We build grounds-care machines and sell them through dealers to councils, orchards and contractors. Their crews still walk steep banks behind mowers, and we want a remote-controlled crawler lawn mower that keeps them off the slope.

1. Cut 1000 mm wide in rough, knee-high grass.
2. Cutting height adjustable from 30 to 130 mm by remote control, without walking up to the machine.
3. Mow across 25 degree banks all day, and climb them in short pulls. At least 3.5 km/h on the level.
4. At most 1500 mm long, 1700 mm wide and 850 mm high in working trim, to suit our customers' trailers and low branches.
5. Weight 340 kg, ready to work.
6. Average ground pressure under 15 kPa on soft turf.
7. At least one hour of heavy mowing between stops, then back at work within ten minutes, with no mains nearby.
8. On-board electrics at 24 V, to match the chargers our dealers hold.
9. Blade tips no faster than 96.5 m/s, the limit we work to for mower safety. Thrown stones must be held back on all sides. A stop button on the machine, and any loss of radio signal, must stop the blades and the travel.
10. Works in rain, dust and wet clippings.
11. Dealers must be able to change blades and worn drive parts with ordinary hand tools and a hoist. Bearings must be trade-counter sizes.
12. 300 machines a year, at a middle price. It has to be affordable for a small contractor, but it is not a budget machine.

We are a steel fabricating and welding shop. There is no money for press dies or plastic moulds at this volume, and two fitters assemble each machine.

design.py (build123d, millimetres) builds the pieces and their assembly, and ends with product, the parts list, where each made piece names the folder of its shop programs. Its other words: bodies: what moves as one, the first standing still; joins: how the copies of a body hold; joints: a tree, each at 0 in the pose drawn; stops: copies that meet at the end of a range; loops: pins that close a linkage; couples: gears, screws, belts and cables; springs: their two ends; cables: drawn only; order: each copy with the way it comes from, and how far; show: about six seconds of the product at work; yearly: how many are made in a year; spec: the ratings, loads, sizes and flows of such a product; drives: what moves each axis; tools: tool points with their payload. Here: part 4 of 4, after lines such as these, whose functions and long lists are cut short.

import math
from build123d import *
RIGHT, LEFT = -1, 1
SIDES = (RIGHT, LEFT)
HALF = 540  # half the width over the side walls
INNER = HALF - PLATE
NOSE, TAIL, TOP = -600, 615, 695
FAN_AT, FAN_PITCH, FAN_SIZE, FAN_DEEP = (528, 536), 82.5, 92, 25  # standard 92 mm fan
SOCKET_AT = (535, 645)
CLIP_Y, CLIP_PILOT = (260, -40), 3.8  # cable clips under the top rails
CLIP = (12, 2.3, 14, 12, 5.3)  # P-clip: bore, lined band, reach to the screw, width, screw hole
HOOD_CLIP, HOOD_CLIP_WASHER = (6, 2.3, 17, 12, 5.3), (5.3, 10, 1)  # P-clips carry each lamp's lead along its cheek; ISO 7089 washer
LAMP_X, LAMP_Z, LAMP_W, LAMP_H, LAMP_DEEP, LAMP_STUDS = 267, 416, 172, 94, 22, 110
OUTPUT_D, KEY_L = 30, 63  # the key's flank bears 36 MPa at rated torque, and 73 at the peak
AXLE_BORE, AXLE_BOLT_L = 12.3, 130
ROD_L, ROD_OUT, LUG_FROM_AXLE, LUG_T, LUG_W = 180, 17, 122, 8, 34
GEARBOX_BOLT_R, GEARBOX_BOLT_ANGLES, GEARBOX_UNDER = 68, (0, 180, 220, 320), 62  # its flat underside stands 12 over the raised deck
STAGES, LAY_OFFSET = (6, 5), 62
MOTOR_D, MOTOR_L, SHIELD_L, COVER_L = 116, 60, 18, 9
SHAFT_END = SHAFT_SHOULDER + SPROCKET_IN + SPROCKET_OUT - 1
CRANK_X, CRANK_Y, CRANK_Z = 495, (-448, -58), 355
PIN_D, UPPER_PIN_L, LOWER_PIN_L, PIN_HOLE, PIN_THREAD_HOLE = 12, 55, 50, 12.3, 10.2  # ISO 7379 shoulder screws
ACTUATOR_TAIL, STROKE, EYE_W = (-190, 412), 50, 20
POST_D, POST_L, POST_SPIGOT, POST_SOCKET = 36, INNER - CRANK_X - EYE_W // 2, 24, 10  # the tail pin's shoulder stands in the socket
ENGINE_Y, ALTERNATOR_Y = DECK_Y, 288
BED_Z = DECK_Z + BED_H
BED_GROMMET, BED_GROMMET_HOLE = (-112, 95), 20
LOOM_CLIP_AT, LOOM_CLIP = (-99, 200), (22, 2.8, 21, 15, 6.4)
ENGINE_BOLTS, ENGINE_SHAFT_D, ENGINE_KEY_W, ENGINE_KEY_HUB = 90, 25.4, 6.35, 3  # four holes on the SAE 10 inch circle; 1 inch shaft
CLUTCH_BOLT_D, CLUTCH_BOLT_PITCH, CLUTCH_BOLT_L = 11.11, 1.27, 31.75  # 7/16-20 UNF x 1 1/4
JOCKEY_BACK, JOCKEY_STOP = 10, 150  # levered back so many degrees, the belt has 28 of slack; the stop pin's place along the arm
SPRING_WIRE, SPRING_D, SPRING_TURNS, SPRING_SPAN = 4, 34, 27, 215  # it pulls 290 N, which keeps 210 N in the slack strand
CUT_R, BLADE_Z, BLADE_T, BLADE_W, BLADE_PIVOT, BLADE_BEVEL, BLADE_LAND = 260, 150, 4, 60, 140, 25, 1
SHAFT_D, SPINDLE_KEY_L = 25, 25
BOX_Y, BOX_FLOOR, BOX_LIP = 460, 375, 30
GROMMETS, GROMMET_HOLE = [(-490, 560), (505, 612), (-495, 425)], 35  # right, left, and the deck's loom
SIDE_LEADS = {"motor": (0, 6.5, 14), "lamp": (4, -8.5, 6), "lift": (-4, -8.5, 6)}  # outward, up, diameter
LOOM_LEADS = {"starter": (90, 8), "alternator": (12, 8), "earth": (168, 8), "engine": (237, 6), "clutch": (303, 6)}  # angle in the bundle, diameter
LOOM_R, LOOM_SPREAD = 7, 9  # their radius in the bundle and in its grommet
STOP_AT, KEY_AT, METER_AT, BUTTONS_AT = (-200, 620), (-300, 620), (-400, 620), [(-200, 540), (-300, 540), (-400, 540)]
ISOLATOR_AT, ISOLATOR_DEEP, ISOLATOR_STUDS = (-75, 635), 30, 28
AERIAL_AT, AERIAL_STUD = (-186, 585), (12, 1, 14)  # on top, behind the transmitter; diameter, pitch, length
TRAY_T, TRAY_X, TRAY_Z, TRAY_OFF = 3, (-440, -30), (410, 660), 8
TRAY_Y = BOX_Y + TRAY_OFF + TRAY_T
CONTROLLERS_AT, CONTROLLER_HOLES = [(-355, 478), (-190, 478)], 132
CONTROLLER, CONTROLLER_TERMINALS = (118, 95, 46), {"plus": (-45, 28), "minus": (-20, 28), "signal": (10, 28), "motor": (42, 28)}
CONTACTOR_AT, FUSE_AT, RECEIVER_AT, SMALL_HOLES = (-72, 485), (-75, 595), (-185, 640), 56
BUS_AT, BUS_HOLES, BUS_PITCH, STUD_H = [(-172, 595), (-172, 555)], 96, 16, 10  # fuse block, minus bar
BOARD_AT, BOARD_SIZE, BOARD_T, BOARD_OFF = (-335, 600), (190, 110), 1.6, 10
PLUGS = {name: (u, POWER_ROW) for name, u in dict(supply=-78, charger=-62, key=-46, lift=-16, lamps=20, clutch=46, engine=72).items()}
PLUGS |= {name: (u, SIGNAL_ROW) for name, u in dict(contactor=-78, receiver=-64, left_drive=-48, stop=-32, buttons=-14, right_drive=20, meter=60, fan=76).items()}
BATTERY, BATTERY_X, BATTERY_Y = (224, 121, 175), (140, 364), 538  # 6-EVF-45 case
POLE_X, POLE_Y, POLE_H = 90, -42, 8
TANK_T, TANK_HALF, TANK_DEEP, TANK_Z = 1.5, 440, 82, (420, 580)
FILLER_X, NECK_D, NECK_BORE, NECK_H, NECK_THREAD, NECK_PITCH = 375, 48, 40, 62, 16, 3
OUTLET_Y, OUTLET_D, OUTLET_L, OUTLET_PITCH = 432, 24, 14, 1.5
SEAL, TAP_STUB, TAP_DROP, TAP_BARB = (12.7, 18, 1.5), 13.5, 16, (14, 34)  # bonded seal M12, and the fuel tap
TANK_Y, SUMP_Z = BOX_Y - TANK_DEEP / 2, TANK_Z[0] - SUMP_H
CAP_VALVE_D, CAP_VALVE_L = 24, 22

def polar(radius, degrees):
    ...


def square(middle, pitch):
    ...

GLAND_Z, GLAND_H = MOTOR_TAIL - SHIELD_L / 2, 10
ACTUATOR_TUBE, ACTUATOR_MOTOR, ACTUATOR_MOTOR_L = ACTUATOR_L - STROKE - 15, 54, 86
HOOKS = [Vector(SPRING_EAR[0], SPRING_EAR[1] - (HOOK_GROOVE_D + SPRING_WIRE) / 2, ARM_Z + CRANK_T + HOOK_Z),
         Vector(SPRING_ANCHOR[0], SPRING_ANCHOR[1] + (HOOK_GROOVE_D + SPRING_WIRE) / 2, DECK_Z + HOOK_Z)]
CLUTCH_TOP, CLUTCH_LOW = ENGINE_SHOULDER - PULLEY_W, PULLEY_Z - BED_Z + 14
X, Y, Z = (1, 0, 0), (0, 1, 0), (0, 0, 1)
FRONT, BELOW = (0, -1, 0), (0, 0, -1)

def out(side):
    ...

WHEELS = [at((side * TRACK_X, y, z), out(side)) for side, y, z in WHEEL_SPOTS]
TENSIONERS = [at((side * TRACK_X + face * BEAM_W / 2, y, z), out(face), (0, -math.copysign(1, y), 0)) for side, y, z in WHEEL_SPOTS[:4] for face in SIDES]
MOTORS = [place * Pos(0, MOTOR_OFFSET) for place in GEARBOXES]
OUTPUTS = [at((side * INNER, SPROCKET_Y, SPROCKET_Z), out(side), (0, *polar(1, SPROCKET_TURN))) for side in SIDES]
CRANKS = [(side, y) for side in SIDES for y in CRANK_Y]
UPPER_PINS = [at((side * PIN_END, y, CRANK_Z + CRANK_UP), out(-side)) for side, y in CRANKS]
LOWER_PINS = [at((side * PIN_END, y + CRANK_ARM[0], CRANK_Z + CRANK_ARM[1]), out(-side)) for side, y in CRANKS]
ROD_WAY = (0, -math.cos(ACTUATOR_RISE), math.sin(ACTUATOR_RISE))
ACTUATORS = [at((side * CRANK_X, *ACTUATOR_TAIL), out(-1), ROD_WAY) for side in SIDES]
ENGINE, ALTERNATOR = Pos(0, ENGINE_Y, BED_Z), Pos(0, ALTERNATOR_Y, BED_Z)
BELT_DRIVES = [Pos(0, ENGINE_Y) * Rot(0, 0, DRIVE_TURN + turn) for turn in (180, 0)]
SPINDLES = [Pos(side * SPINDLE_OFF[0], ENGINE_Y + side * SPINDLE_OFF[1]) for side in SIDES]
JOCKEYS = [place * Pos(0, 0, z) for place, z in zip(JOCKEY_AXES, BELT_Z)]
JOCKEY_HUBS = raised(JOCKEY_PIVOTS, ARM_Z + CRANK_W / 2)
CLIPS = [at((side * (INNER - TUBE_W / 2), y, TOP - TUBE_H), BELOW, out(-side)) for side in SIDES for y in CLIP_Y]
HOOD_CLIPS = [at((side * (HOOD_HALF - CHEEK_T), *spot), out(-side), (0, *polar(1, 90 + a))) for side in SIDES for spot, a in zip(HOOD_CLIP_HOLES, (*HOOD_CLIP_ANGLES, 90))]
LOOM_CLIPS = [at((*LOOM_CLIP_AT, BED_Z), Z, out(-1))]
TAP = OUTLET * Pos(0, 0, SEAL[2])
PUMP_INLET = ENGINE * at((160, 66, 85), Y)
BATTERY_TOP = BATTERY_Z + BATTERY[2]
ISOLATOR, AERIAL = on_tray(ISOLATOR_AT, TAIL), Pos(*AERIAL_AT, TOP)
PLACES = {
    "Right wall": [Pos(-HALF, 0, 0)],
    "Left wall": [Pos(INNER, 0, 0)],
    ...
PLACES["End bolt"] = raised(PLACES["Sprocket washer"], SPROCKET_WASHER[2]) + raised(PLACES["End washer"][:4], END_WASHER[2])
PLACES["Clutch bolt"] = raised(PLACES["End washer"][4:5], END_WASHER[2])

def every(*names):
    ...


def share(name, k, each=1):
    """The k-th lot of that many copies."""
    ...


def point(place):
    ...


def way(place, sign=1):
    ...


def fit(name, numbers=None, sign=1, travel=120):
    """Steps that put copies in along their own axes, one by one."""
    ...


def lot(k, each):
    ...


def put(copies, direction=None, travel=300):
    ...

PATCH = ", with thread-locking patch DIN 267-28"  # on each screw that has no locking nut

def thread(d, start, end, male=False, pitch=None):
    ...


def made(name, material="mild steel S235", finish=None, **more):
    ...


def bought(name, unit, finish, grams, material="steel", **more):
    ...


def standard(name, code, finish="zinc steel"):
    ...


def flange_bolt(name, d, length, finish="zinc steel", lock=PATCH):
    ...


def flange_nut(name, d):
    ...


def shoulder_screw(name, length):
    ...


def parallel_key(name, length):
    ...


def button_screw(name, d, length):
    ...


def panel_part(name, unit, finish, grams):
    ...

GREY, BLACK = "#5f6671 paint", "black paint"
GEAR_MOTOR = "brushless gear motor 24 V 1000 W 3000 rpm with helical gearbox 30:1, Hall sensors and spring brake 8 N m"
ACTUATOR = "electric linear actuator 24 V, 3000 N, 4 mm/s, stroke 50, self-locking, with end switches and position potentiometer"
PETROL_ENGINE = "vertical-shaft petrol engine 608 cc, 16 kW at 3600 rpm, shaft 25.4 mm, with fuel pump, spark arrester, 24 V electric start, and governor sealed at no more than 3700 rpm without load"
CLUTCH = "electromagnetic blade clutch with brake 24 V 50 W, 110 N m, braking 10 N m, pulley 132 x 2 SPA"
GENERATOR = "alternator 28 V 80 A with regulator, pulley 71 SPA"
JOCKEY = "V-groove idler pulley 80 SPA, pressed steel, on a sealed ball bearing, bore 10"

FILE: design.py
FUEL_CAP = "sealed locking fuel cap M48 x 3 with roll-over and vacuum valve, pressure relief valve 10 kPa, and two keys on a ring"
FUEL_TAP = "quarter-turn fuel tap M12 x 1.5, swivelling, with strainer and barb for 6 mm hose"
LAMP = "LED work lamp 24 V 24 W with amber light guide"
RADIO = "cordless hand-held 2.4 GHz twin-stick remote control, 8 channels, with display and its own four AA cells"
BEARING_6204, BEARING_6205 = "ball bearing 6204-2RS, sealed, 20 x 47 x 14", "ball bearing 6205-2RS C3, sealed, 25 x 52 x 15"
S355 = "structural steel S355"
HANDS = ("right", "left")
WHEEL_NAMES = [f"{hand} {end} {kind}" for kind in ("idler", "road wheel") for hand in HANDS for end in ("front", "rear")]
CRANK_NAMES = [f"{hand} {end} crank" for hand in HANDS for end in ("front", "rear")]
BLADE_NAMES = [f"{hand} {which} blade" for hand in HANDS for which in ("first", "second")]
WHEEL_COPIES = every("Idler", "Road wheel")
MESHES = [name for name in PLACES if name.endswith(" mesh")]

PIECES = {
    **made("Right wall", S355), **made("Left wall", S355), **made("Cross tube"), **made("Top rail"), **made("Rear box", "steel DC01"), **made("Actuator post"), **made("Actuator pad"), **made("Hood peg"),
    **made("Right carrier", S355), **made("Left carrier", S355), **made("Track beam", S355), **made("Gusset", S355), **made("Corner gusset", S355), **made("Tension lug"),
    **made("Tension tab", finish="zinc steel"), **standard("Tension rod", f"ROD M12x{ROD_L}", "steel"), **standard("Tension nut", "ISO4032 M12"),  # the rod is bought bare, and plated with its tab
    **made("Idler", "cast iron", "#30343a paint"), **made("Road wheel", "cast iron", "#30343a paint"),
    **made("Axle", "steel C45", "zinc steel"), **made("Wheel spacer", "free-cutting steel 11SMnPb30", "zinc steel"),
    **bought("Wheel bearing inner ring", BEARING_6204, "bright steel", 34), **bought("Wheel bearing outer ring", BEARING_6204, "bright steel", 72),
    **bought("Wheel circlip", "bore circlip DIN 472 47 x 1.75, groove 49.5 x 1.85", "blackened spring steel", 6.5, "spring steel"),
    **flange_bolt("Axle bolt", 12, AXLE_BOLT_L, lock=""), **flange_nut("Axle nut", 12),
    **bought("Track", "rubber track 180 x 72 x 38, endless belt with steel cords and cores", "#26272a rubber", 18000, "rubber NR", flexible=True),
    **bought("Gearbox", GEAR_MOTOR, "aluminium", 2300, "aluminium", threads=[thread(10, (*polar(GEARBOX_BOLT_R, a), 0), (*polar(GEARBOX_BOLT_R, a), -26)) for a in GEARBOX_BOLT_ANGLES]),
    **bought("Lay shaft", GEAR_MOTOR, "bright steel", 460), **bought("Output shaft", GEAR_MOTOR, "bright steel", 2350, threads=[thread(12, (0, 0, SHAFT_END), (0, 0, SHAFT_END - 30))]),
    **bought("Motor stator", GEAR_MOTOR, "#3a3f47 paint", 3000), **bought("Motor rotor", GEAR_MOTOR, "bright steel", 1400), **bought("Motor shield", GEAR_MOTOR, "aluminium", 260, "aluminium"),
    **bought("Motor brake", GEAR_MOTOR, "#3a3f47 paint", 1500), **bought("Brake cover", GEAR_MOTOR, "aluminium", 180, "aluminium"),
    **flange_bolt("Gearbox bolt", 10, 30), **made("Sprocket", "ductile iron", "#6d6a68 paint"),
    **parallel_key("Key", KEY_L), **parallel_key("Spindle key", SPINDLE_KEY_L), **bought("Sprocket washer", "large washer DIN 440 R M12, 13.5 x 44 x 4", "zinc steel", 43),
    **bought("End washer", "heavy washer DIN 6340 M12, 13 x 35 x 5, hardened steel", "zinc steel", 32), **flange_bolt("End bolt", 12, 30),
    **made("Inner crank plate", S355), **made("Outer crank plate", S355), **made("Crank hub"), **made("Pivot sleeve", "alloy steel 42CrMo4", "zinc steel"), **made("Tie bar"),
    **bought("Crank bush", "flanged composite bush 20 x 23 x 16.5, flange 30", "tin-plated steel", 15.8, "mild steel strip with sintered bronze and PTFE lining"),
    **flange_bolt("Pivot bolt", 12, 100, "brass", lock=", yellow passivated"), **flange_nut("Pivot nut", 12),
    **shoulder_screw("Upper pin", UPPER_PIN_L), **shoulder_screw("Lower pin", LOWER_PIN_L), **shoulder_screw("Tail pin", EYE_W + POST_SOCKET),
    **bought("Pin nut", "square weld nut M10, DIN 928, bare steel", "steel", 13, "mild steel S235", threads=[thread(10, (0, 0, 0), (0, 0, 8))]),
    **bought("Actuator case", ACTUATOR, BLACK, 1450, "aluminium"), **bought("Actuator cap", ACTUATOR, "aluminium", 50, "aluminium"), **bought("Actuator rod", ACTUATOR, "chrome", 300, "stainless steel"),
    **bought("Rod spacer", "spacer sleeve 12.5 x 18 x 10, polyamide", "black plastic", 1.5, "pa6"),
    **made("Deck"), **made("Deck rim"), **made("Skid", S355), **made("Skirt", "rubber", "#5e3a2b rubber"), **made("Skirt strip"), **made("Deck rib"), **made("Hanger"),
    **standard("Skirt screw", "ISO7380 M8x25", "blackened steel"), **standard("Skirt nut", "ISO7040 M8"),
    **made("Engine bed"), **flange_bolt("Bed bolt", 10, 25, lock=""), **flange_nut("Bed nut", 10),
    **standard("Bed clinch nut", "CLINCH M6"), **button_screw("Loom screw", 6, 12), **made("Belt guard", "steel DC01"), **standard("Guard stud", "STUD M6x12"), **flange_nut("Guard nut", 6),
    **made("Stop pin"), **made("Jockey arm"), **made("Spring post"), **flange_bolt("Jockey bolt", 10, 45),
    **bought("Jockey pulley", JOCKEY, "zinc steel", 230), **bought("Jockey bearing", JOCKEY, "bright steel", 26), **bought("Jockey spacer", "steel spacer sleeve 10.5 x 18 x 15, zinc plated", "zinc steel", 20),
    **bought("Jockey spring", f"extension spring, wire {SPRING_WIRE}, outside {SPRING_D}, {SPRING_TURNS} turns, free length 164, 3.6 N/mm, initial tension 60 N", "zinc steel", 270, "spring steel"),
    **bought("Loom clip", "lined P-clip with long legs, bore 22, band 15", "zinc steel", 16),
    **bought("Bed grommet", "cable grommet, bore 6, groove 20 x 4, EPDM rubber", "black rubber", 2.5, "rubber", flexible=True),
    **bought("Engine block", PETROL_ENGINE, "#3a3c40 paint", 23500, "aluminium", threads=[thread(10, (*spot, 0), (*spot, 32)) for spot in square((0, 0), 2 * ENGINE_BOLTS)]),
    **bought("Engine shroud", PETROL_ENGINE, "#2b2c2e plastic", 1500, "PP"), **bought("Fan ring", PETROL_ENGINE, "#d8342a plastic", 80, "PP"),
    **bought("Air cleaner", PETROL_ENGINE, "#2b2c2e plastic", 600, "PP"), **bought("Silencer", PETROL_ENGINE, "blackened steel", 2800),
    **bought("Crankshaft", PETROL_ENGINE, "bright steel", 10000, threads=[thread(CLUTCH_BOLT_D, (0, 0, CLUTCH_LOW + 1), (0, 0, CLUTCH_LOW + 36), pitch=CLUTCH_BOLT_PITCH)]),
    **flange_bolt("Engine bolt", 10, 30), **bought("Engine key", "parallel key 6.35 x 6.35 x 60, steel C45", "bright steel", 18, "steel C45"),
    **made("Engine pulley", "steel C45", "zinc steel"), **bought("Clutch rotor", CLUTCH, "zinc steel", 3100), **bought("Clutch coil", CLUTCH, "zinc steel", 1200),
    **bought("Clutch bolt", f"hex flange bolt 7/16-20 UNF x 1 1/4, SAE grade 5, zinc plated{PATCH}", "zinc steel", 45, threads=[thread(CLUTCH_BOLT_D, (0, 0, 0), (0, 0, -CLUTCH_BOLT_L), True, CLUTCH_BOLT_PITCH)]),
    **bought("Alternator", GENERATOR, "aluminium", 3500, "aluminium"), **bought("Alternator rotor", GENERATOR, "zinc steel", 2300),
    **bought("Alternator bolt", "carriage bolt M10 x 35 with short square neck, ISO 8678, class 8.8, zinc plated", "zinc steel", 29, "steel, class 8.8", threads=[thread(10, (0, 0, -9), (0, 0, -35), True)]),
    **bought("Alternator belt", "cogged V-belt XPA 925", "black rubber", 100, "rubber", flexible=True), **bought("Blade belt", "cogged V-belt XPA 1007", "black rubber", 110, "rubber", flexible=True),
    **made("Spindle housing", "cast iron", BLACK), **flange_bolt("Housing bolt", 10, 20), **made("Spindle", "steel C45", "oiled steel"), **made("Spindle spacer", "free-cutting steel 11SMnPb30", "zinc steel"),
    **made("Pulley spacer", "free-cutting steel 11SMnPb30", "zinc steel"), **bought("Blade washer", "heavy washer DIN 6340 M16, 17 x 45 x 6, hardened steel", "zinc steel", 64),
    **bought("Spindle bearing inner ring", BEARING_6205, "bright steel", 44), **bought("Spindle bearing outer ring", BEARING_6205, "bright steel", 84),
    **bought("Spindle circlip", "bore circlip DIN 472 52 x 2, groove 55 x 2.15", "blackened spring steel", 8.8, "spring steel"),
    **made("Blade pulley", "cast iron", BLACK), **made("Blade hub", "steel C45", "zinc steel"), **made("Blade carrier", S355, BLACK), **flange_bolt("Carrier bolt", 10, 20),
    **made("Blade", "wear steel 450 HB", BLACK), **made("Blade bolt", "alloy steel 42CrMo4", "zinc steel"), **standard("Blade nut", "ISO7040 M16"),
    **made("Tank front", "steel DC01"), **made("Tank back", "steel DC01"), **made("Tank end", "steel DC01"), **made("Sump", "steel DC01"), **made("Sump end", "steel DC01"), **made("Filler neck"), **made("Outlet boss"),
    **bought("Fuel cap", FUEL_CAP, "black plastic", 120, "pa6", threads=[thread(NECK_D, (0, 0, 0), (0, 0, -NECK_THREAD), pitch=NECK_PITCH)]),
    **bought("Key ring", FUEL_CAP, "nickel", 2), **bought("Spare key bow", FUEL_CAP, "black plastic", 3, "pa6"), **bought("Spare key", FUEL_CAP, "nickel", 7, "brass"),
    **bought("Fuel tap", FUEL_TAP, "brass", 60, "brass", threads=[thread(12, (0, 0, 0), (0, 0, -TAP_STUB), True, OUTLET_PITCH)]), **bought("Tap lever", FUEL_TAP, "brass", 28, "brass"),
    **bought("Tap seal", "bonded seal M12, 12.7 x 18 x 1.5, nitrile, 400 bar", "zinc steel", 1.1), **bought("Hose clip", "spring band hose clip, for 11 mm hose", "zinc steel", 2, "spring steel"),
    **flange_bolt("Tank bolt", 8, 16, lock=""), **flange_nut("Tank nut", 8),
    **bought("Box grommet", "cable entry grommet with strain relief, 3 cables, groove 35 x 2, EPDM rubber", "black rubber", 6.5, "rubber", flexible=True),
    **bought("Loom grommet", "cable entry grommet with strain relief, 5 cables, groove 35 x 2, EPDM rubber", "black rubber", 6.5, "rubber", flexible=True),
    **standard("Clinch nut M6", "CLINCH M6"), **made("Rear panel", "steel DC01"), **button_screw("Panel screw", 6, 12),
    **panel_part("Stop button", "emergency stop button 22 mm, 40 mm head, twist release, 2 NC", "red plastic", 60),
    **panel_part("Key switch", "panel key switch 22 mm, 2 positions, maintained, 1 NO, 24 V 20 A", "chrome", 58),
    **panel_part("Voltmeter", "digital panel voltmeter 22 mm, 6 to 100 V", "black plastic", 25),
    **panel_part("Push button", "metal push button 22 mm, momentary, 1 NO, 24 V 5 A", "chrome", 30),
    **panel_part("Charging socket", "panel charging socket 22 mm with spring lid, 2 poles, 24 V 10 A", "black plastic", 35),
    **bought("Isolator", "battery isolator switch 22 mm with removable key, 32 V 275 A", "black plastic", 130, "pa6", threads=[thread(22, (0, 0, 0), (0, 0, 14), True, 1.5)]),
    **bought("Aerial", "2.4 GHz stub aerial 3 dBi, sealed, stud M12 x 1, with coaxial lead", "black plastic", 45, "ABS", threads=[thread(AERIAL_STUD[0], (0, 0, 0), (0, 0, -AERIAL_STUD[2]), True, AERIAL_STUD[1])]),
    **bought("Aerial nut", "hex lock nut M12x1, 15 across flats, 2.5 high", "nickel", 1.8, "brass", threads=[thread(AERIAL_STUD[0], (0, 0, 0), (0, 0, 2.5), pitch=AERIAL_STUD[1])]),
    **bought("Panel nut", "panel nut M22 x 1.5", "zinc steel", 9, threads=[thread(22, (0, 0, 0), (0, 0, 5), pitch=1.5)]),
    **made("Rating plate", "aluminium 5052-H32", "aluminium"), **standard("Rivet", "RIVET 4x5", "aluminium"),
    **bought("Fan", "axial fan 92 x 92 x 25, 24 V 3 W, 87 m3/h", "black plastic", 85, "pbt, glass-filled"), **standard("Fan screw", "ISO7045 M4x35"), **standard("Fan nut", "ISO10511 M4"),
    **standard("Plate standoff", "STANDOFF M5x8"), **made("Electronics plate", "aluminium 5052-H32", "aluminium"), **button_screw("Plate screw", 5, 10),
    **standard("Clinch nut M4", "CLINCH M4"), **standard("Unit screw", "ISO7045 M4x10"),
    **bought("Motor controller", "brushless motor controller 24 V, 55 A, 110 A peak, with Hall inputs and brake output", "aluminium", 750, "aluminium"),
    **bought("Contactor", "main contactor 24 V 200 A, coil 8 W", "black plastic", 350, "pa6"), **bought("Main fuse", "bolt-down fuse 32 V 200 A in its holder", "black plastic", 70, "pa6"),
    **bought("Fuse block", "fuse block 32 V 250 A with two bar studs and three bolt-down fuses, 100 A, 100 A and 20 A", "black plastic", 190, "pa6"),
    **bought("Bus bar", "insulated bus bar 250 A with five studs", "brass", 140, "brass"), **bought("Receiver", "2.4 GHz radio receiver 5 V, S.BUS, with fail-safe and aerial socket", "black plastic", 15, "ABS"),
    **standard("Board standoff", "STANDOFF M3x10"), **made("Control board", "FR4", "green plastic"), **standard("Board screw", "ISO7045 M3x6"),
    **bought("Battery", "sealed lead-acid battery 12 V 45 Ah, 6-EVF-45", "#1f5a36 plastic", 12300, "ABS"), **made("Battery strap"), **flange_bolt("Strap bolt", 6, 12),
    **bought("Cushion", "self-adhesive EPDM foam pad 34 x 20 x 6", "black rubber", 0.6, "foam rubber", flexible=True),
    **bought("Cable clip", "lined P-clip, bore 12, band 12", "zinc steel", 7), **standard("Clip screw", "TAPPING 4.8x9.5"),
    **made("Hood", "steel DC01"), **made("Hood cheek"), **{key: entry for name in MESHES for key, entry in made(name, "steel DC01").items()}, **button_screw("Hood screw", 6, 12),
    **bought("Hood clip", "lined P-clip with long legs, bore 6, band 12", "zinc steel", 5), **standard("Hood clip washer", "ISO7089 M5"), **button_screw("Hood clip screw", 5, 8),
    **bought("Lamp housing", LAMP, "#e9e4e0 plastic", 260, "PC", threads=[thread(6, (u, 0, 0), (u, 0, -14), True) for u in (-LAMP_STUDS / 2, LAMP_STUDS / 2)]),
    **bought("Lamp ring", LAMP, "#ffab14 plastic", 25, "PC"), **bought("Lamp lens", LAMP, "#f3ecec plastic", 25, "PC"), **flange_nut("Lamp nut", 6),
    **bought("Transmitter", RADIO, "white plastic", 480, "ABS"), **bought("Gimbal", RADIO, "black plastic", 35, "ABS"), **bought("Transmitter knob", RADIO, "black plastic", 2, "ABS"),
    **bought("Display", RADIO, "#6fa893 plastic", 15, "PC"), **bought("Key pad", RADIO, "#8fa3c0 plastic", 3, "ABS"), **bought("Power pad", RADIO, "#8fa3c0 plastic", 4, "ABS"),
    **made("Deck stop"), **made("Battery tray", "steel DC01"),
}

ENGINE_COPIES = every("Engine block", "Engine shroud", "Fan ring", "Air cleaner", "Silencer")
RADIO_COPIES = every("Transmitter", "Gimbal", "Transmitter knob", "Display", "Key pad", "Power pad")
BODIES = {"frame": every("Right wall", "Left wall")}
for k, hand in enumerate(HANDS):
    BODIES |= {
        f"{hand} sprocket": [f"{name}-{k + 1}" for name in ("Sprocket", "Output shaft", "Key", "Sprocket washer", "End bolt")],
        f"{hand} lay shaft": share("Lay shaft", k),
        f"{hand} rotor": share("Motor rotor", k),
        f"{hand} actuator": share("Actuator case", k) + share("Actuator cap", k),
        f"{hand} rod": share("Actuator rod", k),
        f"{hand} tie bar": share("Tie bar", k),
    }
for k, name in enumerate(WHEEL_NAMES):
    BODIES[name] = [WHEEL_COPIES[k], *share("Wheel bearing outer ring", k, 2), *share("Wheel circlip", k)]
for k, name in enumerate(CRANK_NAMES):
    BODIES[name] = [f"{part}-{k + 1}" for part in ("Inner crank plate", "Outer crank plate", "Crank hub", "Upper pin", "Lower pin", "Pin nut")]
    BODIES[name] += share("Pin nut", k + 4) + share("Crank bush", k, 2) + ([] if k % 2 else share("Rod spacer", k // 2, 2))
BODIES |= {
    "deck": ENGINE_COPIES + every("Deck", "Deck rim", "Skid", "Skirt", "Skirt strip", "Skirt screw", "Skirt nut", "Deck rib", "Hanger", "Deck stop", "Engine bed", "Bed bolt", "Bed nut", "Bed grommet", "Engine bolt", "Clutch coil",
                                  "Alternator", "Alternator bolt", "Alternator belt", "Blade belt", "Spindle housing", "Housing bolt", "Spindle bearing outer ring", "Spindle circlip",
                                  "Bed clinch nut", "Loom clip", "Loom screw", "Belt guard", "Guard stud", "Guard nut", "Stop pin", "Jockey spring")
    + [f"{name}-{k}" for name in ("Pivot sleeve", "Pivot bolt", "Pivot nut") for k in (5, 6)] + every("End washer")[5:] + every("Spring post")[2:] + ["Hose clip-2"],
    "crankshaft": every("Crankshaft", "Engine key", "Engine pulley", "Clutch rotor", "Clutch bolt") + ["End washer-5"],
    "alternator rotor": every("Alternator rotor"),
    "fuel tap": every("Tap lever"),
}
for k, hand in enumerate(HANDS):
    BODIES |= {
        f"{hand} cutter": [f"{name}-{k + 1}" for name in ("Spindle", "Spindle spacer", "Pulley spacer", "Blade pulley", "Blade hub", "Blade carrier")] + share("Carrier bolt", k, 4) + share("End bolt", k + 1, 2)
        + [copy for name in ("Spindle bearing inner ring", "Spindle key", "End washer", "Blade bolt", "Blade washer", "Blade nut") for copy in share(name, k, 2)],
        f"{hand} jockey arm": [f"{name}-{k + 1}" for name in ("Jockey arm", "Jockey bearing", "Jockey spacer", "Jockey bolt", "Spring post")] + share("Crank hub", k + 4) + share("Crank bush", k + 4, 2) + share("Pin nut", k + 8),
        f"{hand} jockey": share("Jockey pulley", k),
    }
BODIES |= {name: share("Blade", k) for k, name in enumerate(BLADE_NAMES)}

# Welds are MIG fillets, stitched on sheet and run tight all round on the tank; the meshes are tacked by TIG, and the pin nuts projection welded.
WALLS, CARRIERS = every("Right wall", "Left wall"), every("Right carrier", "Left carrier")
WELDS = [(wall, part) for wall in WALLS for part in every("Cross tube", "Rear box")]
for k, wall in enumerate(WALLS):
    WELDS += [(wall, part) for part in (*share("Top rail", k), *share("Actuator pad", k), *share("Hood peg", k, 2), CARRIERS[k])] + [(f"Actuator pad-{k + 1}", f"Actuator post-{k + 1}")]
    WELDS += [(CARRIERS[k], part) for part in share("Gusset", k, 2) + share("Corner gusset", k, 2) + share("Track beam", k)]
    WELDS += [(f"Track beam-{k + 1}", lug) for lug in share("Tension lug", k, 4)]
    WELDS += [(f"Jockey arm-{k + 1}", part) for part in (f"Crank hub-{k + 5}", f"Pin nut-{k + 9}", f"Spring post-{k + 1}")]
WELDS += zip(every("Tension tab"), every("Tension rod"))
WELDS += zip(2 * every("Crank hub")[:4], every("Inner crank plate", "Outer crank plate"))
WELDS += zip(2 * every("Outer crank plate"), every("Pin nut"))
WELDS += [("Deck-1", part) for part in every("Deck rim", "Skid", "Deck rib", "Hanger", "Deck stop") + every("Spring post")[2:] + every("Stop pin")[:2]] + [("Engine bed-1", "Stop pin-3")]
WELDS += [("Hood-1", part) for part in every("Hood cheek", *MESHES)]
WELDS += [("Tank back-1", part) for part in every("Tank front", "Tank end", "Sump", "Sump end")] + [("Tank front-1", part) for part in every("Tank end", "Filler neck")]
WELDS += [("Sump-1", part) for part in every("Sump end", "Outlet boss")]
PRESSED = [(wheel, ring) for k, wheel in enumerate(WHEEL_COPIES) for ring in share("Wheel bearing outer ring", k, 2)]
PRESSED += [(f"Crank hub-{k + 1}", bush) for k in range(6) for bush in share("Crank bush", k, 2)]  # sold oversize, and drawn as fitted
PRESSED += [(spindle, ring) for k, spindle in enumerate(every("Spindle")) for ring in share("Spindle bearing inner ring", k, 2)]
PRESSED += [("Rear box-1", part) for part in every("Clinch nut M6")[:8] + every("Plate standoff")] + [("Battery strap-1", nut) for nut in every("Clinch nut M6")[8:]]
PRESSED += [("Electronics plate-1", part) for part in every("Clinch nut M4", "Board standoff")] + [("Engine bed-1", "Bed clinch nut-1")] + [("Deck-1", stud) for stud in every("Guard stud")]
GLUED = [("Battery strap-1", cushion) for cushion in every("Cushion")]
SNAPPED = [("Rear box-1", part) for part in every("Box grommet", "Loom grommet")] + [("Engine bed-1", "Bed grommet-1"), *zip(WHEEL_COPIES + every("Spindle housing"), every("Wheel circlip", "Spindle circlip"))]
JOINS = [[*pair, how] for how, pairs in (("weld", WELDS), ("press", PRESSED), ("snap", SNAPPED), ("glue", GLUED), ("rests", [("Transmitter-1", "Rear box-1")])) for pair in pairs]


def hinge(name, on, place, axis=X, **more):
    return {"name": name, "type": "hinge", "on": on, "moves": name, "at": point(place), "axis": list(axis), **more}


def pin(first, second, place):
    return {"between": [first, second], "at": point(place), "axis": list(X)}


JOINTS, LOOPS, COUPLES, DRIVES, SPRINGS, STOPS = [], [], [], [], [], []
for k, hand in enumerate(HANDS):
    front, rear = CRANK_NAMES[2 * k:2 * k + 2]
    JOINTS += [
        hinge(f"{hand} sprocket", "frame", PLACES["Sprocket"][k]),
        hinge(f"{hand} lay shaft", "frame", PLACES["Lay shaft"][k]),
        hinge(f"{hand} rotor", "frame", MOTORS[k]),
        hinge(f"{hand} actuator", "frame", ACTUATORS[k]),
        {"name": f"{hand} lift", "type": "slide", "on": f"{hand} actuator", "moves": f"{hand} rod", "at": point(ACTUATORS[k]), "axis": list(ROD_WAY), "range": [-STROKE, 0]},
        hinge(front, "frame", PLACES["Crank hub"][2 * k]),
        hinge(rear, "frame", PLACES["Crank hub"][2 * k + 1]),
        hinge(f"{hand} tie bar", front, UPPER_PINS[2 * k]),
    ]
    LOOPS += [pin(f"{hand} rod", front, UPPER_PINS[2 * k]), pin(f"{hand} tie bar", rear, UPPER_PINS[2 * k + 1])]
    COUPLES += [
        {"follows": f"{hand} lay shaft", "drive": f"{hand} sprocket", "ratio": -STAGES[1], "between": [f"Lay shaft-{k + 1}", f"Output shaft-{k + 1}"], "unit": True},
        {"follows": f"{hand} rotor", "drive": f"{hand} lay shaft", "ratio": -STAGES[0], "between": [f"Motor rotor-{k + 1}", f"Lay shaft-{k + 1}"], "unit": True},
    ]
    DRIVES += [
        # 1000 W at 3000 rpm is 3.2 N m, through 30:1 at 94 %. Turning on the spot takes 80 N m; climbing 30 degrees 139, and 40 degrees 167, on overload current.
        {"joint": f"{hand} sprocket", "by": [f"Motor stator-{k + 1}", f"Motor rotor-{k + 1}"], "rated": 90, "peak": 180, "speed": 600, "brake": True},
        # The actuator has no brake: its screw locks itself
        {"joint": f"{hand} lift", "by": [f"Actuator case-{k + 1}", f"Actuator rod-{k + 1}"], "rated": 3000, "peak": 3000, "speed": 4, "brake": True},
    ]
for k, name in enumerate(WHEEL_NAMES):
    side = k // 2 % 2
    JOINTS.append(hinge(name, "frame", WHEELS[k]))
    COUPLES.append({"follows": name, "drive": f"{HANDS[side]} sprocket", "between": [WHEEL_COPIES[k], f"Sprocket-{side + 1}"], "belt": f"Track-{side + 1}"})
JOINTS += [
    hinge("deck", CRANK_NAMES[0], LOWER_PINS[0], lifts_off=True),
    hinge("crankshaft", "deck", ENGINE, BELOW),
    hinge("alternator rotor", "deck", ALTERNATOR, BELOW),
    # The tap has its stops and its friction inside.
    hinge("fuel tap", "frame", TAP * Pos(0, 0, TAP_DROP), Y, range=[0, 90], holds_by=every("Fuel tap", "Tap lever")),
]
LOOPS += [pin("deck", CRANK_NAMES[k], LOWER_PINS[k]) for k in (1, 2, 3)]
COUPLES.append({"follows": "alternator rotor", "drive": "crankshaft", "between": ["Alternator rotor-1", "Engine pulley-1"], "belt": "Alternator belt-1"})
for k, hand in enumerate(HANDS):
    cutter, arm, jockey = f"{hand} cutter", f"{hand} jockey arm", f"{hand} jockey"
    JOINTS += [hinge(cutter, "deck", PLACES["Spindle"][k], BELOW), *[hinge(BLADE_NAMES[j], cutter, PLACES["Blade bolt"][j], Z) for j in (2 * k, 2 * k + 1)],
               hinge(arm, "deck", JOCKEY_HUBS[k], Z, range=[0, JOCKEY_BACK]), hinge(jockey, arm, JOCKEYS[k], BELOW)]
    COUPLES += [{"follows": joint, "drive": "crankshaft", "between": [f"{name}-{k + 1}", "Clutch rotor-1"], "belt": f"Blade belt-{k + 1}"} for joint, name in ((cutter, "Blade pulley"), (jockey, "Jockey pulley"))]
    SPRINGS.append({"copy": f"Jockey spring-{k + 1}", "from": [arm, point(BELT_DRIVES[k] * Pos(HOOKS[0]))], "to": ["deck", point(BELT_DRIVES[k] * Pos(HOOKS[1]))]})
    STOPS.append({"joint": arm, "at": JOCKEY_BACK, "between": [f"Jockey arm-{k + 1}", f"Stop pin-{k + 1}"]})
DRIVES.append({"joint": "crankshaft", "by": ["Engine block-1", "Crankshaft-1"], "rated": 42, "peak": 44, "speed": 21600})

def wheel_steps(k):
    axis = way(WHEELS[k])
    bearing = lambda j: put([f"Wheel bearing {ring} ring-{2 * k + j}" for ring in ("inner", "outer")], axis, 90)
    return [
        {"group": WHEEL_NAMES[k], "steps": [put(WHEEL_COPIES[k]), bearing(1), *fit("Wheel spacer", [3 * k + 2]), bearing(2), *fit("Wheel circlip", [k + 1]), *fit("Axle", [k + 1]),
                                            *fit("Wheel spacer", [3 * k + 1], -1), *fit("Wheel spacer", [3 * k + 3])]},
        put("@" + WHEEL_NAMES[k], BELOW),
    ]


def tensioner_steps(k):
    place, name = Plane(TENSIONERS[k]), f"tensioner {k + 1}"
    return [{"group": name, "steps": [put(f"Tension tab-{k + 1}"), put(f"Tension rod-{k + 1}", place.x_dir), put(f"Tension nut-{2 * k + 1}", place.x_dir)]},
            put("@" + name, -place.x_dir), put(f"Tension nut-{2 * k + 2}", place.x_dir, 100)]


def crank_steps(k):
    side = CRANKS[k][0]
    return [
        {"group": CRANK_NAMES[k], "steps": [put(f"Crank hub-{k + 1}"), put(f"Inner crank plate-{k + 1}", out(-side)), put(f"Outer crank plate-{k + 1}", out(side)),
                                            *fit("Pin nut", [k + 1, k + 5]), *fit("Crank bush", lot(k, 2)), put(f"Pivot sleeve-{k + 1}", out(side))]},
        {"put": ["@" + CRANK_NAMES[k]], "path": [[-80 * side, 0, 0], [0, 0, 450]]}, *fit("Pivot bolt", [k + 1]), *fit("Pivot nut", [k + 1]),
    ]


def spindle_steps(k):
    name, (lower, upper) = f"{HANDS[k]} spindle", lot(k, 2)
    bearing = lambda j: put([f"Spindle bearing {ring} ring-{j}" for ring in ("inner", "outer")], Z)
    return [
        {"group": name, "steps": [put(f"Spindle housing-{k + 1}"), bearing(lower), *fit("Spindle spacer", [k + 1]), bearing(upper), *fit("Spindle circlip", [k + 1]), put(f"Spindle-{k + 1}", BELOW),
                                  *fit("Pulley spacer", [k + 1]), put(share("Spindle key", k, 2), X, 40)]},
        put("@" + name, BELOW), *fit("Housing bolt", lot(k, 4)), put(f"Blade pulley-{k + 1}", Z), *fit("End washer", [upper]), *fit("End bolt", [upper + 2]),
    ]


def jockey_steps(k):
    name = f"{HANDS[k]} jockey"
    stack = [put([f"Jockey pulley-{k + 1}", f"Jockey bearing-{k + 1}"], Z), put(f"Jockey spacer-{k + 1}", Z)]
    return [
        {"group": name, "steps": [put(f"Jockey arm-{k + 1}"), *fit("Crank hub", [k + 5]), *fit("Pin nut", [k + 9]), *fit("Spring post", [k + 1]), *fit("Crank bush", lot(k + 4, 2)), put(f"Pivot sleeve-{k + 5}", Z),
                                  *stack[::-SIDES[k]], *fit("Jockey bolt", [k + 1])]},
        *fit("End washer", [k + 6]), put("@" + name, Z), *fit("Pivot bolt", [k + 5]), *fit("Pivot nut", [k + 5], travel=40),
    ]


def cutter_steps(k):
    name, blades = f"{HANDS[k]} cutter", lot(k, 2)
    return [
        {"group": name, "steps": [put(f"Blade hub-{k + 1}"), *fit("Blade carrier", [k + 1], -1), *fit("Carrier bolt", lot(k, 4)), *fit("Blade", blades, -1), *fit("Blade bolt", blades, -1), *fit("Blade washer", blades), *fit("Blade nut", blades)]},
        put("@" + name, BELOW), *fit("End washer", [2 * k + 1]), *fit("End bolt", [2 * k + 3]),
    ]


def from_the_rear(copies, lift):
    return {"put": copies, "path": [[0, 0, lift], [0, 300, 0]]}


BODY_STEPS = [
    {"group": "box", "steps": [put("Rear box-1"), *fit("Clinch nut M6", range(1, 9), travel=20), *fit("Plate standoff", sign=-1)]},
    put("@box"), put("Right wall-1", out(RIGHT)), put(every("Cross tube")[:2], X, 1200), put("Cross tube-3", BELOW), put("Left wall-1", X), put(every("Top rail"), Z), *fit("Hood peg"),
]
for k, side in enumerate(SIDES):
    BODY_STEPS += [put(f"Actuator pad-{k + 1}", out(-side)), *fit("Actuator post", [k + 1]), put(CARRIERS[k], out(side)), put(share("Gusset", k, 2) + share("Corner gusset", k, 2), out(side)),
                   {"group": f"{HANDS[k]} beam", "steps": [put(f"Track beam-{k + 1}"), *fit("Tension lug", lot(k, 4))]}, put(f"@{HANDS[k]} beam", BELOW)]
BODY_STEPS += [
    {"group": "tank", "steps": [put("Tank back-1"), put("Sump-1", BELOW), *[put(f"Sump end-{k + 1}", out(side)) for k, side in enumerate(SIDES)], *fit("Outlet boss"), put(every("Tank end"), Z), put("Tank front-1", Z), *fit("Filler neck"),
                                put(every("Fuel cap", "Key ring", "Spare key bow", "Spare key"), Z)]},
    put("@tank", FRONT, 30) | {"path": [[0, -30, 0], [0, 0, 400]]}, *fit("Tank bolt"), *fit("Tank nut"), *fit("Tap seal"), put(every("Fuel tap", "Tap lever"), BELOW),
    *fit("Box grommet"), *fit("Loom grommet"), *fit("Aerial"), *fit("Aerial nut"),
    *fit("Rating plate"), *fit("Rivet"), *fit("Charging socket"), *fit("Panel nut", [7]), *fit("Fan"), *fit("Fan screw"), *fit("Fan nut"),
    {"group": "electronics", "steps": [put("Electronics plate-1"), *fit("Clinch nut M4"), *fit("Board standoff", sign=-1), *[step for name in ("Motor controller", "Contactor", "Main fuse", "Fuse block", "Bus bar", "Receiver", "Unit screw", "Control board", "Board screw") for step in fit(name)]]},
    {"put": ["@electronics"], "from": list(Y), "travel": 300}, *fit("Plate screw"),
    from_the_rear(["Battery tray-1"], 32), from_the_rear(["Battery-2"], 32), from_the_rear(["Battery-1"], 32),
    {"group": "strap", "steps": [put("Battery strap-1"), *fit("Clinch nut M6", [9, 10]), put(every("Cushion"), BELOW)]}, from_the_rear(["@strap"], 32), *fit("Strap bolt"),
    {"group": "panel", "steps": [put("Rear panel-1"), *fit("Stop button"), *fit("Key switch"), *fit("Voltmeter"), *fit("Push button"), *fit("Isolator", sign=-1), *fit("Panel nut", [*range(1, 7), 8])]},
    put("@panel", Y), *fit("Panel screw"), *fit("Cable clip"), *fit("Clip screw"),
]
GEAR_STEPS = [step for k in range(8) for step in wheel_steps(k)] + [step for k in range(8) for step in tensioner_steps(k)] + fit("Axle bolt", travel=150) + fit("Axle nut", travel=35)
for k, side in enumerate(SIDES):
    GEAR_STEPS += [{"put": [f"{name}-{k + 1}" for name in ("Gearbox", "Lay shaft", "Output shaft", "Motor stator", "Motor rotor", "Motor shield", "Motor brake", "Brake cover")], "path": [[-200 * side, 0, 0], [0, 0, 500]]},
                   *fit("Gearbox bolt", lot(k, 4)), put(f"Key-{k + 1}", Plane(OUTPUTS[k]).x_dir, 40), *fit("Sprocket", [k + 1]), *fit("Sprocket washer", [k + 1]), *fit("End bolt", [k + 1])]
ENGINE_STEPS = [
    put("Engine bed-1"), *fit("Stop pin", [3]), *fit("Bed clinch nut", travel=30), *fit("Bed grommet"), put(ENGINE_COPIES + ["Crankshaft-1"], Z), *fit("Engine bolt"), put("Engine key-1", X, 30), put("Engine pulley-1", BELOW),
    put(["Alternator-1", "Alternator rotor-1"], Z), *fit("Alternator bolt"), *fit("Bed nut", [7, 8]), {"put": ["Alternator belt-1"], "in_place": "wound"},
    put(["Clutch rotor-1", "Clutch coil-1"], BELOW), *fit("End washer", [5]), *fit("Clutch bolt"),
]
DECK_STEPS = [
    put("Deck-1"), *fit("Guard stud", sign=-1), put("Deck rim-1", FRONT), put("Deck rim-2", Y), put(every("Deck rib"), BELOW), put(every("Skid"), BELOW), put(every("Hanger", "Deck stop"), Z), *fit("Spring post", [3, 4]), *fit("Stop pin", [1, 2]),
    *[put(f"{name}-{k + 1}", direction) for name in ("Skirt", "Skirt strip") for k, direction in enumerate((FRONT, Y))], *fit("Skirt screw"), *fit("Skirt nut", travel=40),
    *spindle_steps(0), *spindle_steps(1), *jockey_steps(0), *jockey_steps(1),
    {"group": "engine", "steps": ENGINE_STEPS}, put("@engine", Z), *fit("Bed bolt"), *fit("Bed nut", range(1, 7)), *[{"put": [belt], "in_place": "wound"} for belt in every("Blade belt")], put(every("Jockey spring"), Z, 40),
    *[{"put": [f"Belt guard-{k + 1}"], "path": [[0, 0, 14], [80 * side, 0, 0], [0, 0, 86], [0, 700, 0]]} for k, side in enumerate(SIDES)], *fit("Guard nut"), *fit("Loom clip"), *fit("Loom screw"),
]
LIFT_STEPS = fit("Lower pin")
for k, side in enumerate(SIDES):
    LIFT_STEPS += [{"put": [f"{name}-{k + 1}" for name in ("Actuator case", "Actuator cap", "Actuator rod")], "path": [[0, 0, 100], [-80 * side, 0, 0], [0, 0, 300]]}, *fit("Tail pin", [k + 1]),
                   put(share("Rod spacer", k, 2), Z, 80), put(f"Tie bar-{k + 1}", out(-side), 100), *fit("Upper pin", lot(k, 2))]
HOOD_STEPS = [put("Hood-1"), put("Hood cheek-1", out(RIGHT)), put("Hood cheek-2", X), put(every(*MESHES), BELOW), *fit("Hood clip"), *fit("Hood clip washer"), *fit("Hood clip screw"),
              *[put([f"Lamp {part}-{k}" for part in ("housing", "ring", "lens")], FRONT) for k in (1, 2)], *fit("Lamp nut")]
ORDER = [
    *BODY_STEPS, *[step for k in range(4) for step in crank_steps(k)], *GEAR_STEPS,
    {"group": "deck", "steps": DECK_STEPS}, put("@deck", BELOW, 700), *LIFT_STEPS, *fit("Hose clip", travel=30),
    {"put": every("Track"), "in_place": "wound"},
    *cutter_steps(0), *cutter_steps(1),
    {"group": "hood", "steps": HOOD_STEPS}, put("@hood", Z, 450), *fit("Hood screw"), put(RADIO_COPIES, Z),
]

# ---------------------------------------------------------------- wiring

def cable(d, finish, *corners):
    """A cable through its corners, each bent at three diameters. A corner lies on the frame, unless it names its body."""
    bodies = [c[0] if isinstance(c[0], str) else "frame" for c in corners]
    spots = [Vector(*c[-3:]) for c in corners]
    runs = [(b - a).normalized() for a, b in zip(spots, spots[1:])]
    stations = [(bodies[0], spots[0], runs[0])]
    for body, spot, before, after in zip(bodies[1:], spots[1:], runs, runs[1:]):
        tangent = 3 * d * math.tan(math.radians(before.get_angle(after)) / 2)
        stations += [(body, spot - before * tangent, before), (body, spot + after * tangent, after)]
    stations.append((bodies[-1], spots[-1], runs[-1]))
    return {"d": d, "finish": finish, "through": [[body, list(spot), list(run)] for body, spot, run in stations]}


def hop(start, layer, end, *vias):
    """Inside the box a lead leaves its terminal to the rear, and crosses to the next one in its own layer."""
    return [start, *[(x, layer, z) for x, z in ((start[0], start[2]), *vias, (end[0], end[2]))], end]


def terminal(unit, u, v, height):
    return unit[0] - u, TRAY_Y + height, unit[1] + v


def plug(name, aside=0):
    return terminal(BOARD_AT, PLUGS[name][0] + aside, PLUGS[name][1], BOARD_OFF + BOARD_T - TRAY_T)


def plus(stud):
    return terminal(BUS_AT[0], stud * BUS_PITCH, 0, 22 + STUD_H)


def minus(stud):
    return terminal(BUS_AT[1], stud * BUS_PITCH, 0, 22 + STUD_H)


def controller(k, name):
    return terminal(CONTROLLERS_AT[k], *CONTROLLER_TERMINALS[name], CONTROLLER[2] + (STUD_H if name in ("plus", "minus") else 0))


def pole(k, end):
    return BATTERY_X[k] + end * POLE_X, BATTERY_Y + POLE_Y, BATTERY_TOP + POLE_H


def behind(spot, deep):
    return spot[0], TAIL - deep, spot[1]


def eye(k, dx, dz):
    return GROMMETS[k][0] + dx, BOX_Y, GROMMETS[k][1] + dz


def side_eye(k, name):
    aside, up, _ = SIDE_LEADS[name]
    return eye(k, SIDES[k] * aside, up)


def motor_lead(k, layer, *vias):
    gland, above = [point(MOTORS[k] * Pos(0, MOTOR_D / 2 + rise, GLAND_Z)) for rise in (GLAND_H, GLAND_H + 50)]
    x, y, z = side_eye(k, "motor")
    return cable(SIDE_LEADS["motor"][2], SHEATH, *hop(controller(k, "motor"), layer, (x, y, z), *vias)[:-1], (x, 330, z), above, gland)


def along_rail(k, name, start, layer, rest, *vias):
    """From a plug through the side's grommet and both its clips."""
    (aside, _, d), (bore, band, reach, *_) = SIDE_LEADS[name], CLIP
    (x, y, z), (clip_x, _, clip_z) = side_eye(k, name), point(CLIPS[2 * k] * Pos(reach - math.copysign(d / 2, aside), 0, bore / 2 + band))
    return cable(d, SHEATH, *hop(start, layer, (x, y, z), *vias)[:-1], (x, 430, z), (clip_x + SIDES[k] * 12, 390, z), (clip_x, CLIP_Y[0] + 40, clip_z), (clip_x, CLIP_Y[1] - 60, clip_z), *rest)


def lift_lead(k, layer, *vias):
    entry, above = [(f"{HANDS[k]} actuator", *point(ACTUATORS[k] * Pos(40, ACTUATOR_MOTOR + rise))) for rise in (29, 80)]
    return along_rail(k, "lift", plug("lift", -5 * SIDES[k]), layer, [(SIDES[k] * CRANK_X, -200, 640), above, entry], *vias)


def lamp_lead(k, layer):
    """On through the cheek's three clips, and straight across behind the nose."""
    side, (bore, band, reach, wide, _) = SIDES[k], HOOD_CLIP
    *clipped, (x, y, _) = [point(clip * Pos(reach, side * end, bore / 2 + band)) for clip in HOOD_CLIPS[3 * k:3 * k + 3] for end in (wide, -wide)]
    return along_rail(k, "lamp", plug("lamps", -5 * side), layer, [*clipped, (x, y, LAMP_Z), (side * LAMP_X, NOSE + 30, LAMP_Z), (side * LAMP_X, NOSE + 10, LAMP_Z)])


LOOM_X, LOOM_Y, LOOM_Z = point(LOOM_CLIPS[0] * Pos(LOOM_CLIP[2], 0, LOOM_CLIP[0] / 2 + LOOM_CLIP[1]))
# The loom's middle, from its grommet to beyond its clip on the bed; it sags, and is 45 longer than the lowered deck needs.
LOOM = [eye(2, 0, 0), (GROMMETS[2][0], 355, GROMMETS[2][1]), (-420, 355, 410), (-350, 345, 320), (-265, 345, 320), (-205, 345, LOOM_Z), (LOOM_X, LOOM_Y + 75, LOOM_Z), (LOOM_X, LOOM_Y - 35, LOOM_Z)]


def deck_lead(name, start, layer, rest, *vias):
    """Through the lowest grommet, then in its place in the loom, and from the clip to its terminal."""
    angle, d = LOOM_LEADS[name]
    spots = [Vector(*c) for c in LOOM]
    runs = [(b - a).normalized() for a, b in zip(spots, spots[1:])]
    here, corners = Vector(*eye(2, *polar(LOOM_R, angle))), []
    for spot, before, after in zip(spots[1:], runs, runs[1:] + runs[-1:]):
        here = here + before * ((spot - here).dot(before + after) / before.dot(before + after))
        corners.append(tuple(here))
    x, y, z = eye(2, *polar(LOOM_SPREAD, angle))
    return cable(d, SHEATH, *hop(start, layer, (x, y, z), *vias)[:-1], (x, corners[0][1], z), corners[1], *on_deck(*corners[2:], *rest))


def on_deck(*corners):
    return [("deck", *c) for c in corners]


def on_engine(*corners):
    return [point(ENGINE * Pos(*c)) for c in corners]


RED, SHEATH = "red plastic", "black rubber"
FUSE_IN, FUSE_OUT = [terminal(FUSE_AT, u, 0, 22 + STUD_H) for u in (-15, 15)]
ISOLATOR_IN, ISOLATOR_OUT = [point(ISOLATOR * Pos(side * ISOLATOR_STUDS / 2, 0, -ISOLATOR_DEEP - STUD_H)) for side in SIDES]
CONTACTOR_IN, CONTACTOR_OUT = [terminal(CONTACTOR_AT, u, 0, 56 + STUD_H) for u in (-13, 13)]

# Leads are drawn without their plugs and ring terminals, and those of the rear panel without their 300 mm of spare length
# Rails
#   24 V battery: two 12 V 45 Ah in series, through the 200 A fuse to the fuse block's bar, and through the isolator to the minus bar, on 35 mm2.
#     The alternator feeds 28 V 80 A through a 100 A fuse of the block, on 16 mm2, and returns by its strap and the engine's earth lead.
#   24 V traction: the block's bar, 200 A contactor, two controllers of 55 A (110 A peak, for seconds), on 16 mm2.
#   24 V control: the block's 20 A fuse, the board's 15 A fuse, key switch; 12 A at most, on 2.5 mm2. The charger's 10 A come in between fuse and key.
#   24 V coils: from the control rail through both NC contacts of the stop button; 0.5 A. Without it the contactor drops, the motor brakes
#     and the blade brake close, and relay K6 earths the ignition.
#   5 V: converter U1 on the board, 1 A, for the processor and the receiver.
# Drivers, and the cables that reach them
#   Each track motor, its Hall sensors and its brake: its controller, by one hybrid cable of 3 x 10 + 7 x 0.25 mm2. Pulse and enable come from the board.
#   Lift actuators, 2.5 A each, with their own end switches: reversing relays K1 and K2, by 2 x 1 + 3 x 0.25 mm2 each. The thin cores are
#     for the potentiometers, which the board can't read yet.
#   Lamps, 1 A each: K3, by 2 x 1 mm2 with a plug at the hood's rear edge. Clutch, 2.1 A: K4, by 2 x 1 mm2.
#   Starter: a 100 A fuse of the block, 16 mm2, and the engine's earth lead. Its solenoid (K5), the ignition (K6) and the alternator's field share
#     the engine loom, 4 x 1 mm2, as far as the engine's plug; from there the field has its own lead.
#   Contactor coil, 0.39 A: MOSFET Q7. Fan and voltmeter: control rail. Stop button and three push buttons: inputs of processor U2.
#   Receiver: S.BUS through inverter Q8 to U2's serial input; a coaxial lead to the aerial on the box.
CABLES = [
    cable(11, RED, pole(0, 1), pole(1, -1)),
    cable(11, RED, pole(0, -1), (10, FUSE_IN[1], pole(0, -1)[2]), (-25, *FUSE_IN[1:]), FUSE_IN),
    cable(11, RED, FUSE_OUT, plus(-2)),
    cable(11, SHEATH, pole(1, 1), (*pole(1, 1)[:2], 610), *hop(pole(1, 1), 540, ISOLATOR_IN, (180, 655))[2:]),
    cable(11, SHEATH, *hop(ISOLATOR_OUT, 540, minus(-2))),
    cable(11, RED, *hop(plus(-1), 572, CONTACTOR_IN)),
    cable(8, RED, *hop(CONTACTOR_OUT, 572, controller(0, "plus"))),
    cable(8, RED, CONTACTOR_OUT, (-110, *CONTACTOR_OUT[1:]), controller(1, "plus")),
    cable(8, SHEATH, *hop(minus(0), 558, controller(0, "minus"))),
    cable(8, SHEATH, *hop(minus(-1), 552, controller(1, "minus"))),
    cable(4, RED, *hop(plus(2), 516, plug("supply", -2.5))),
    cable(4, SHEATH, *hop(minus(2), 518, plug("supply", 2.5))),
    cable(6, SHEATH, (HALF - 32, *SOCKET_AT), (475, *SOCKET_AT), *hop(plug("charger"), 522, plug("charger"))[2:]),
    cable(6, SHEATH, *hop(plug("key"), 518, behind(KEY_AT, 45))),
    cable(4, SHEATH, *hop(plug("stop"), 514, behind(STOP_AT, 47))),
    cable(3, SHEATH, *hop(plug("meter"), 544, behind(METER_AT, 40))),
    *[cable(3, SHEATH, *hop(plug("buttons", aside), layer, behind(spot, 38))) for spot, aside, layer in zip(BUTTONS_AT, (-3, 0, 3), (504, 504, 516))],
    cable(4, SHEATH, *hop(plug("contactor"), 542, terminal(CONTACTOR_AT, 0, 16, 56))),
    cable(3, SHEATH, *hop(plug("receiver"), 544, terminal(RECEIVER_AT, 10, 0, 15))),
    cable(3, SHEATH, (*AERIAL_AT, TOP - AERIAL_STUD[2]), *hop((*AERIAL_AT, RECEIVER_AT[1]), AERIAL_AT[1], terminal(RECEIVER_AT, RECEIVER_AT[0] - AERIAL_AT[0], 0, 15))[2:]),
    cable(4, SHEATH, *hop(plug("right_drive"), 546, controller(0, "signal"))),
    cable(4, SHEATH, *hop(plug("left_drive"), 544, controller(1, "signal"))),
    cable(3, SHEATH, (FAN_DEEP - INNER - 2, *FAN_AT), (-480, *FAN_AT), *hop(plug("fan"), 524, plug("fan"))[2:]),
    motor_lead(0, 560), motor_lead(1, 586, (290, 640)),
    lift_lead(0, 516, (-400, 530)), lift_lead(1, 530), lamp_lead(0, 522), lamp_lead(1, 550),
    deck_lead("starter", plus(0), 536, on_engine((-232, 120, 123), (-232, 55, 123), (-186, 55, 123)), (-300, 610), (-472, 580)),
    deck_lead("alternator", plus(1), 530, [(LOOM_X + 7, LOOM_Y - 35, BED_Z + 122), (-34, ALTERNATOR_Y - 34, BED_Z + 122)], (-260, 580), (-462, 568)),
    deck_lead("earth", minus(1), 538, on_engine((-190, 135, 23), (-190, 62, 23), (-139, 45, 23)), (-470, 548)),
    deck_lead("engine", plug("engine"), 516, on_engine((-222, 120, 88), (-222, 55, 88), (-186, 55, 88)), (-462, 535)),
    deck_lead("clutch", plug("clutch"), 516, [(BED_GROMMET[0], 140, BED_Z + 60), (*BED_GROMMET, BED_Z + 60), (*BED_GROMMET, BED_Z - 38), *on_engine((-45, 54, -38))], (-452, 528)),
    cable(4, SHEATH, *on_deck(*on_engine((-150, 91, 88), (-150, 328, 88), (-65, 328, 88)))),  # the alternator's field
    cable(8, SHEATH, *on_deck(*on_engine((0, 263, 25), (0, 245, 25), (35, 205, 25), (0, 165, 25), (0, 146, 25)))),  # the alternator's earth strap, as the bed is coated
    cable(11, SHEATH, point(TAP * Pos(0, TAP_BARB[0], TAP_DROP)), point(TAP * Pos(0, 80, TAP_DROP)), (190, OUTLET_Y, 380), (190, 330, 380), *on_deck((190, 150, 514), point(PUMP_INLET * Pos(0, 0, 64)), point(PUMP_INLET))),  # nitrile fuel hose, 6 mm bore
]

product = {
    "name": "Remote-controlled crawler lawn mower, 1000 mm cut",
    "yearly": 300,
    "pieces": PIECES,
    "bodies": BODIES,
    "joins": JOINS,
    "joints": JOINTS,
    "loops": LOOPS,
    "couples": COUPLES,
    "drives": DRIVES,
    "springs": SPRINGS,
    "stops": STOPS,
    "tools": [{"on": carrier, "at": point(spindle * Pos(0, 0, BLADE_Z)), "payload_kg": 0} for carrier, spindle in zip(every("Blade carrier"), SPINDLES)],
    "cables": CABLES,
    "order": ORDER,
    "show": [
        {"move": {"right lift": -40}, "seconds": 1.5},
        {"move": {"crankshaft": 2880, "right sprocket": 360, "left sprocket": 360}, "seconds": 3, "steady": True},
        {"move": {"crankshaft": 4320, "right sprocket": 540, "left sprocket": 180}, "seconds": 1.5, "steady": True},
        {"move": {"right lift": 0}, "seconds": 1.5},
    ],
    "spec": {
        "grams": 340000,
        "volts": 24,
        "flows": [{"of": "petrol", "bar": 0, "in": [FILLER_X, TANK_Y, TANK_Z[1] + NECK_H - CAP_VALVE_L - 5], "out": point(TAP * Pos(0, TAP_BARB[1] - 3, TAP_DROP)),
                   "open": {"fuel tap": 0}, "shut": {"fuel tap": 90}, "bore": 3.5}],
        "loads": [{"joint": f"{hand} lift", "newtons": 3000} for hand in HANDS] + [{"joint": f"{hand} sprocket", "newton_metres": 90} for hand in HANDS],
    },
}
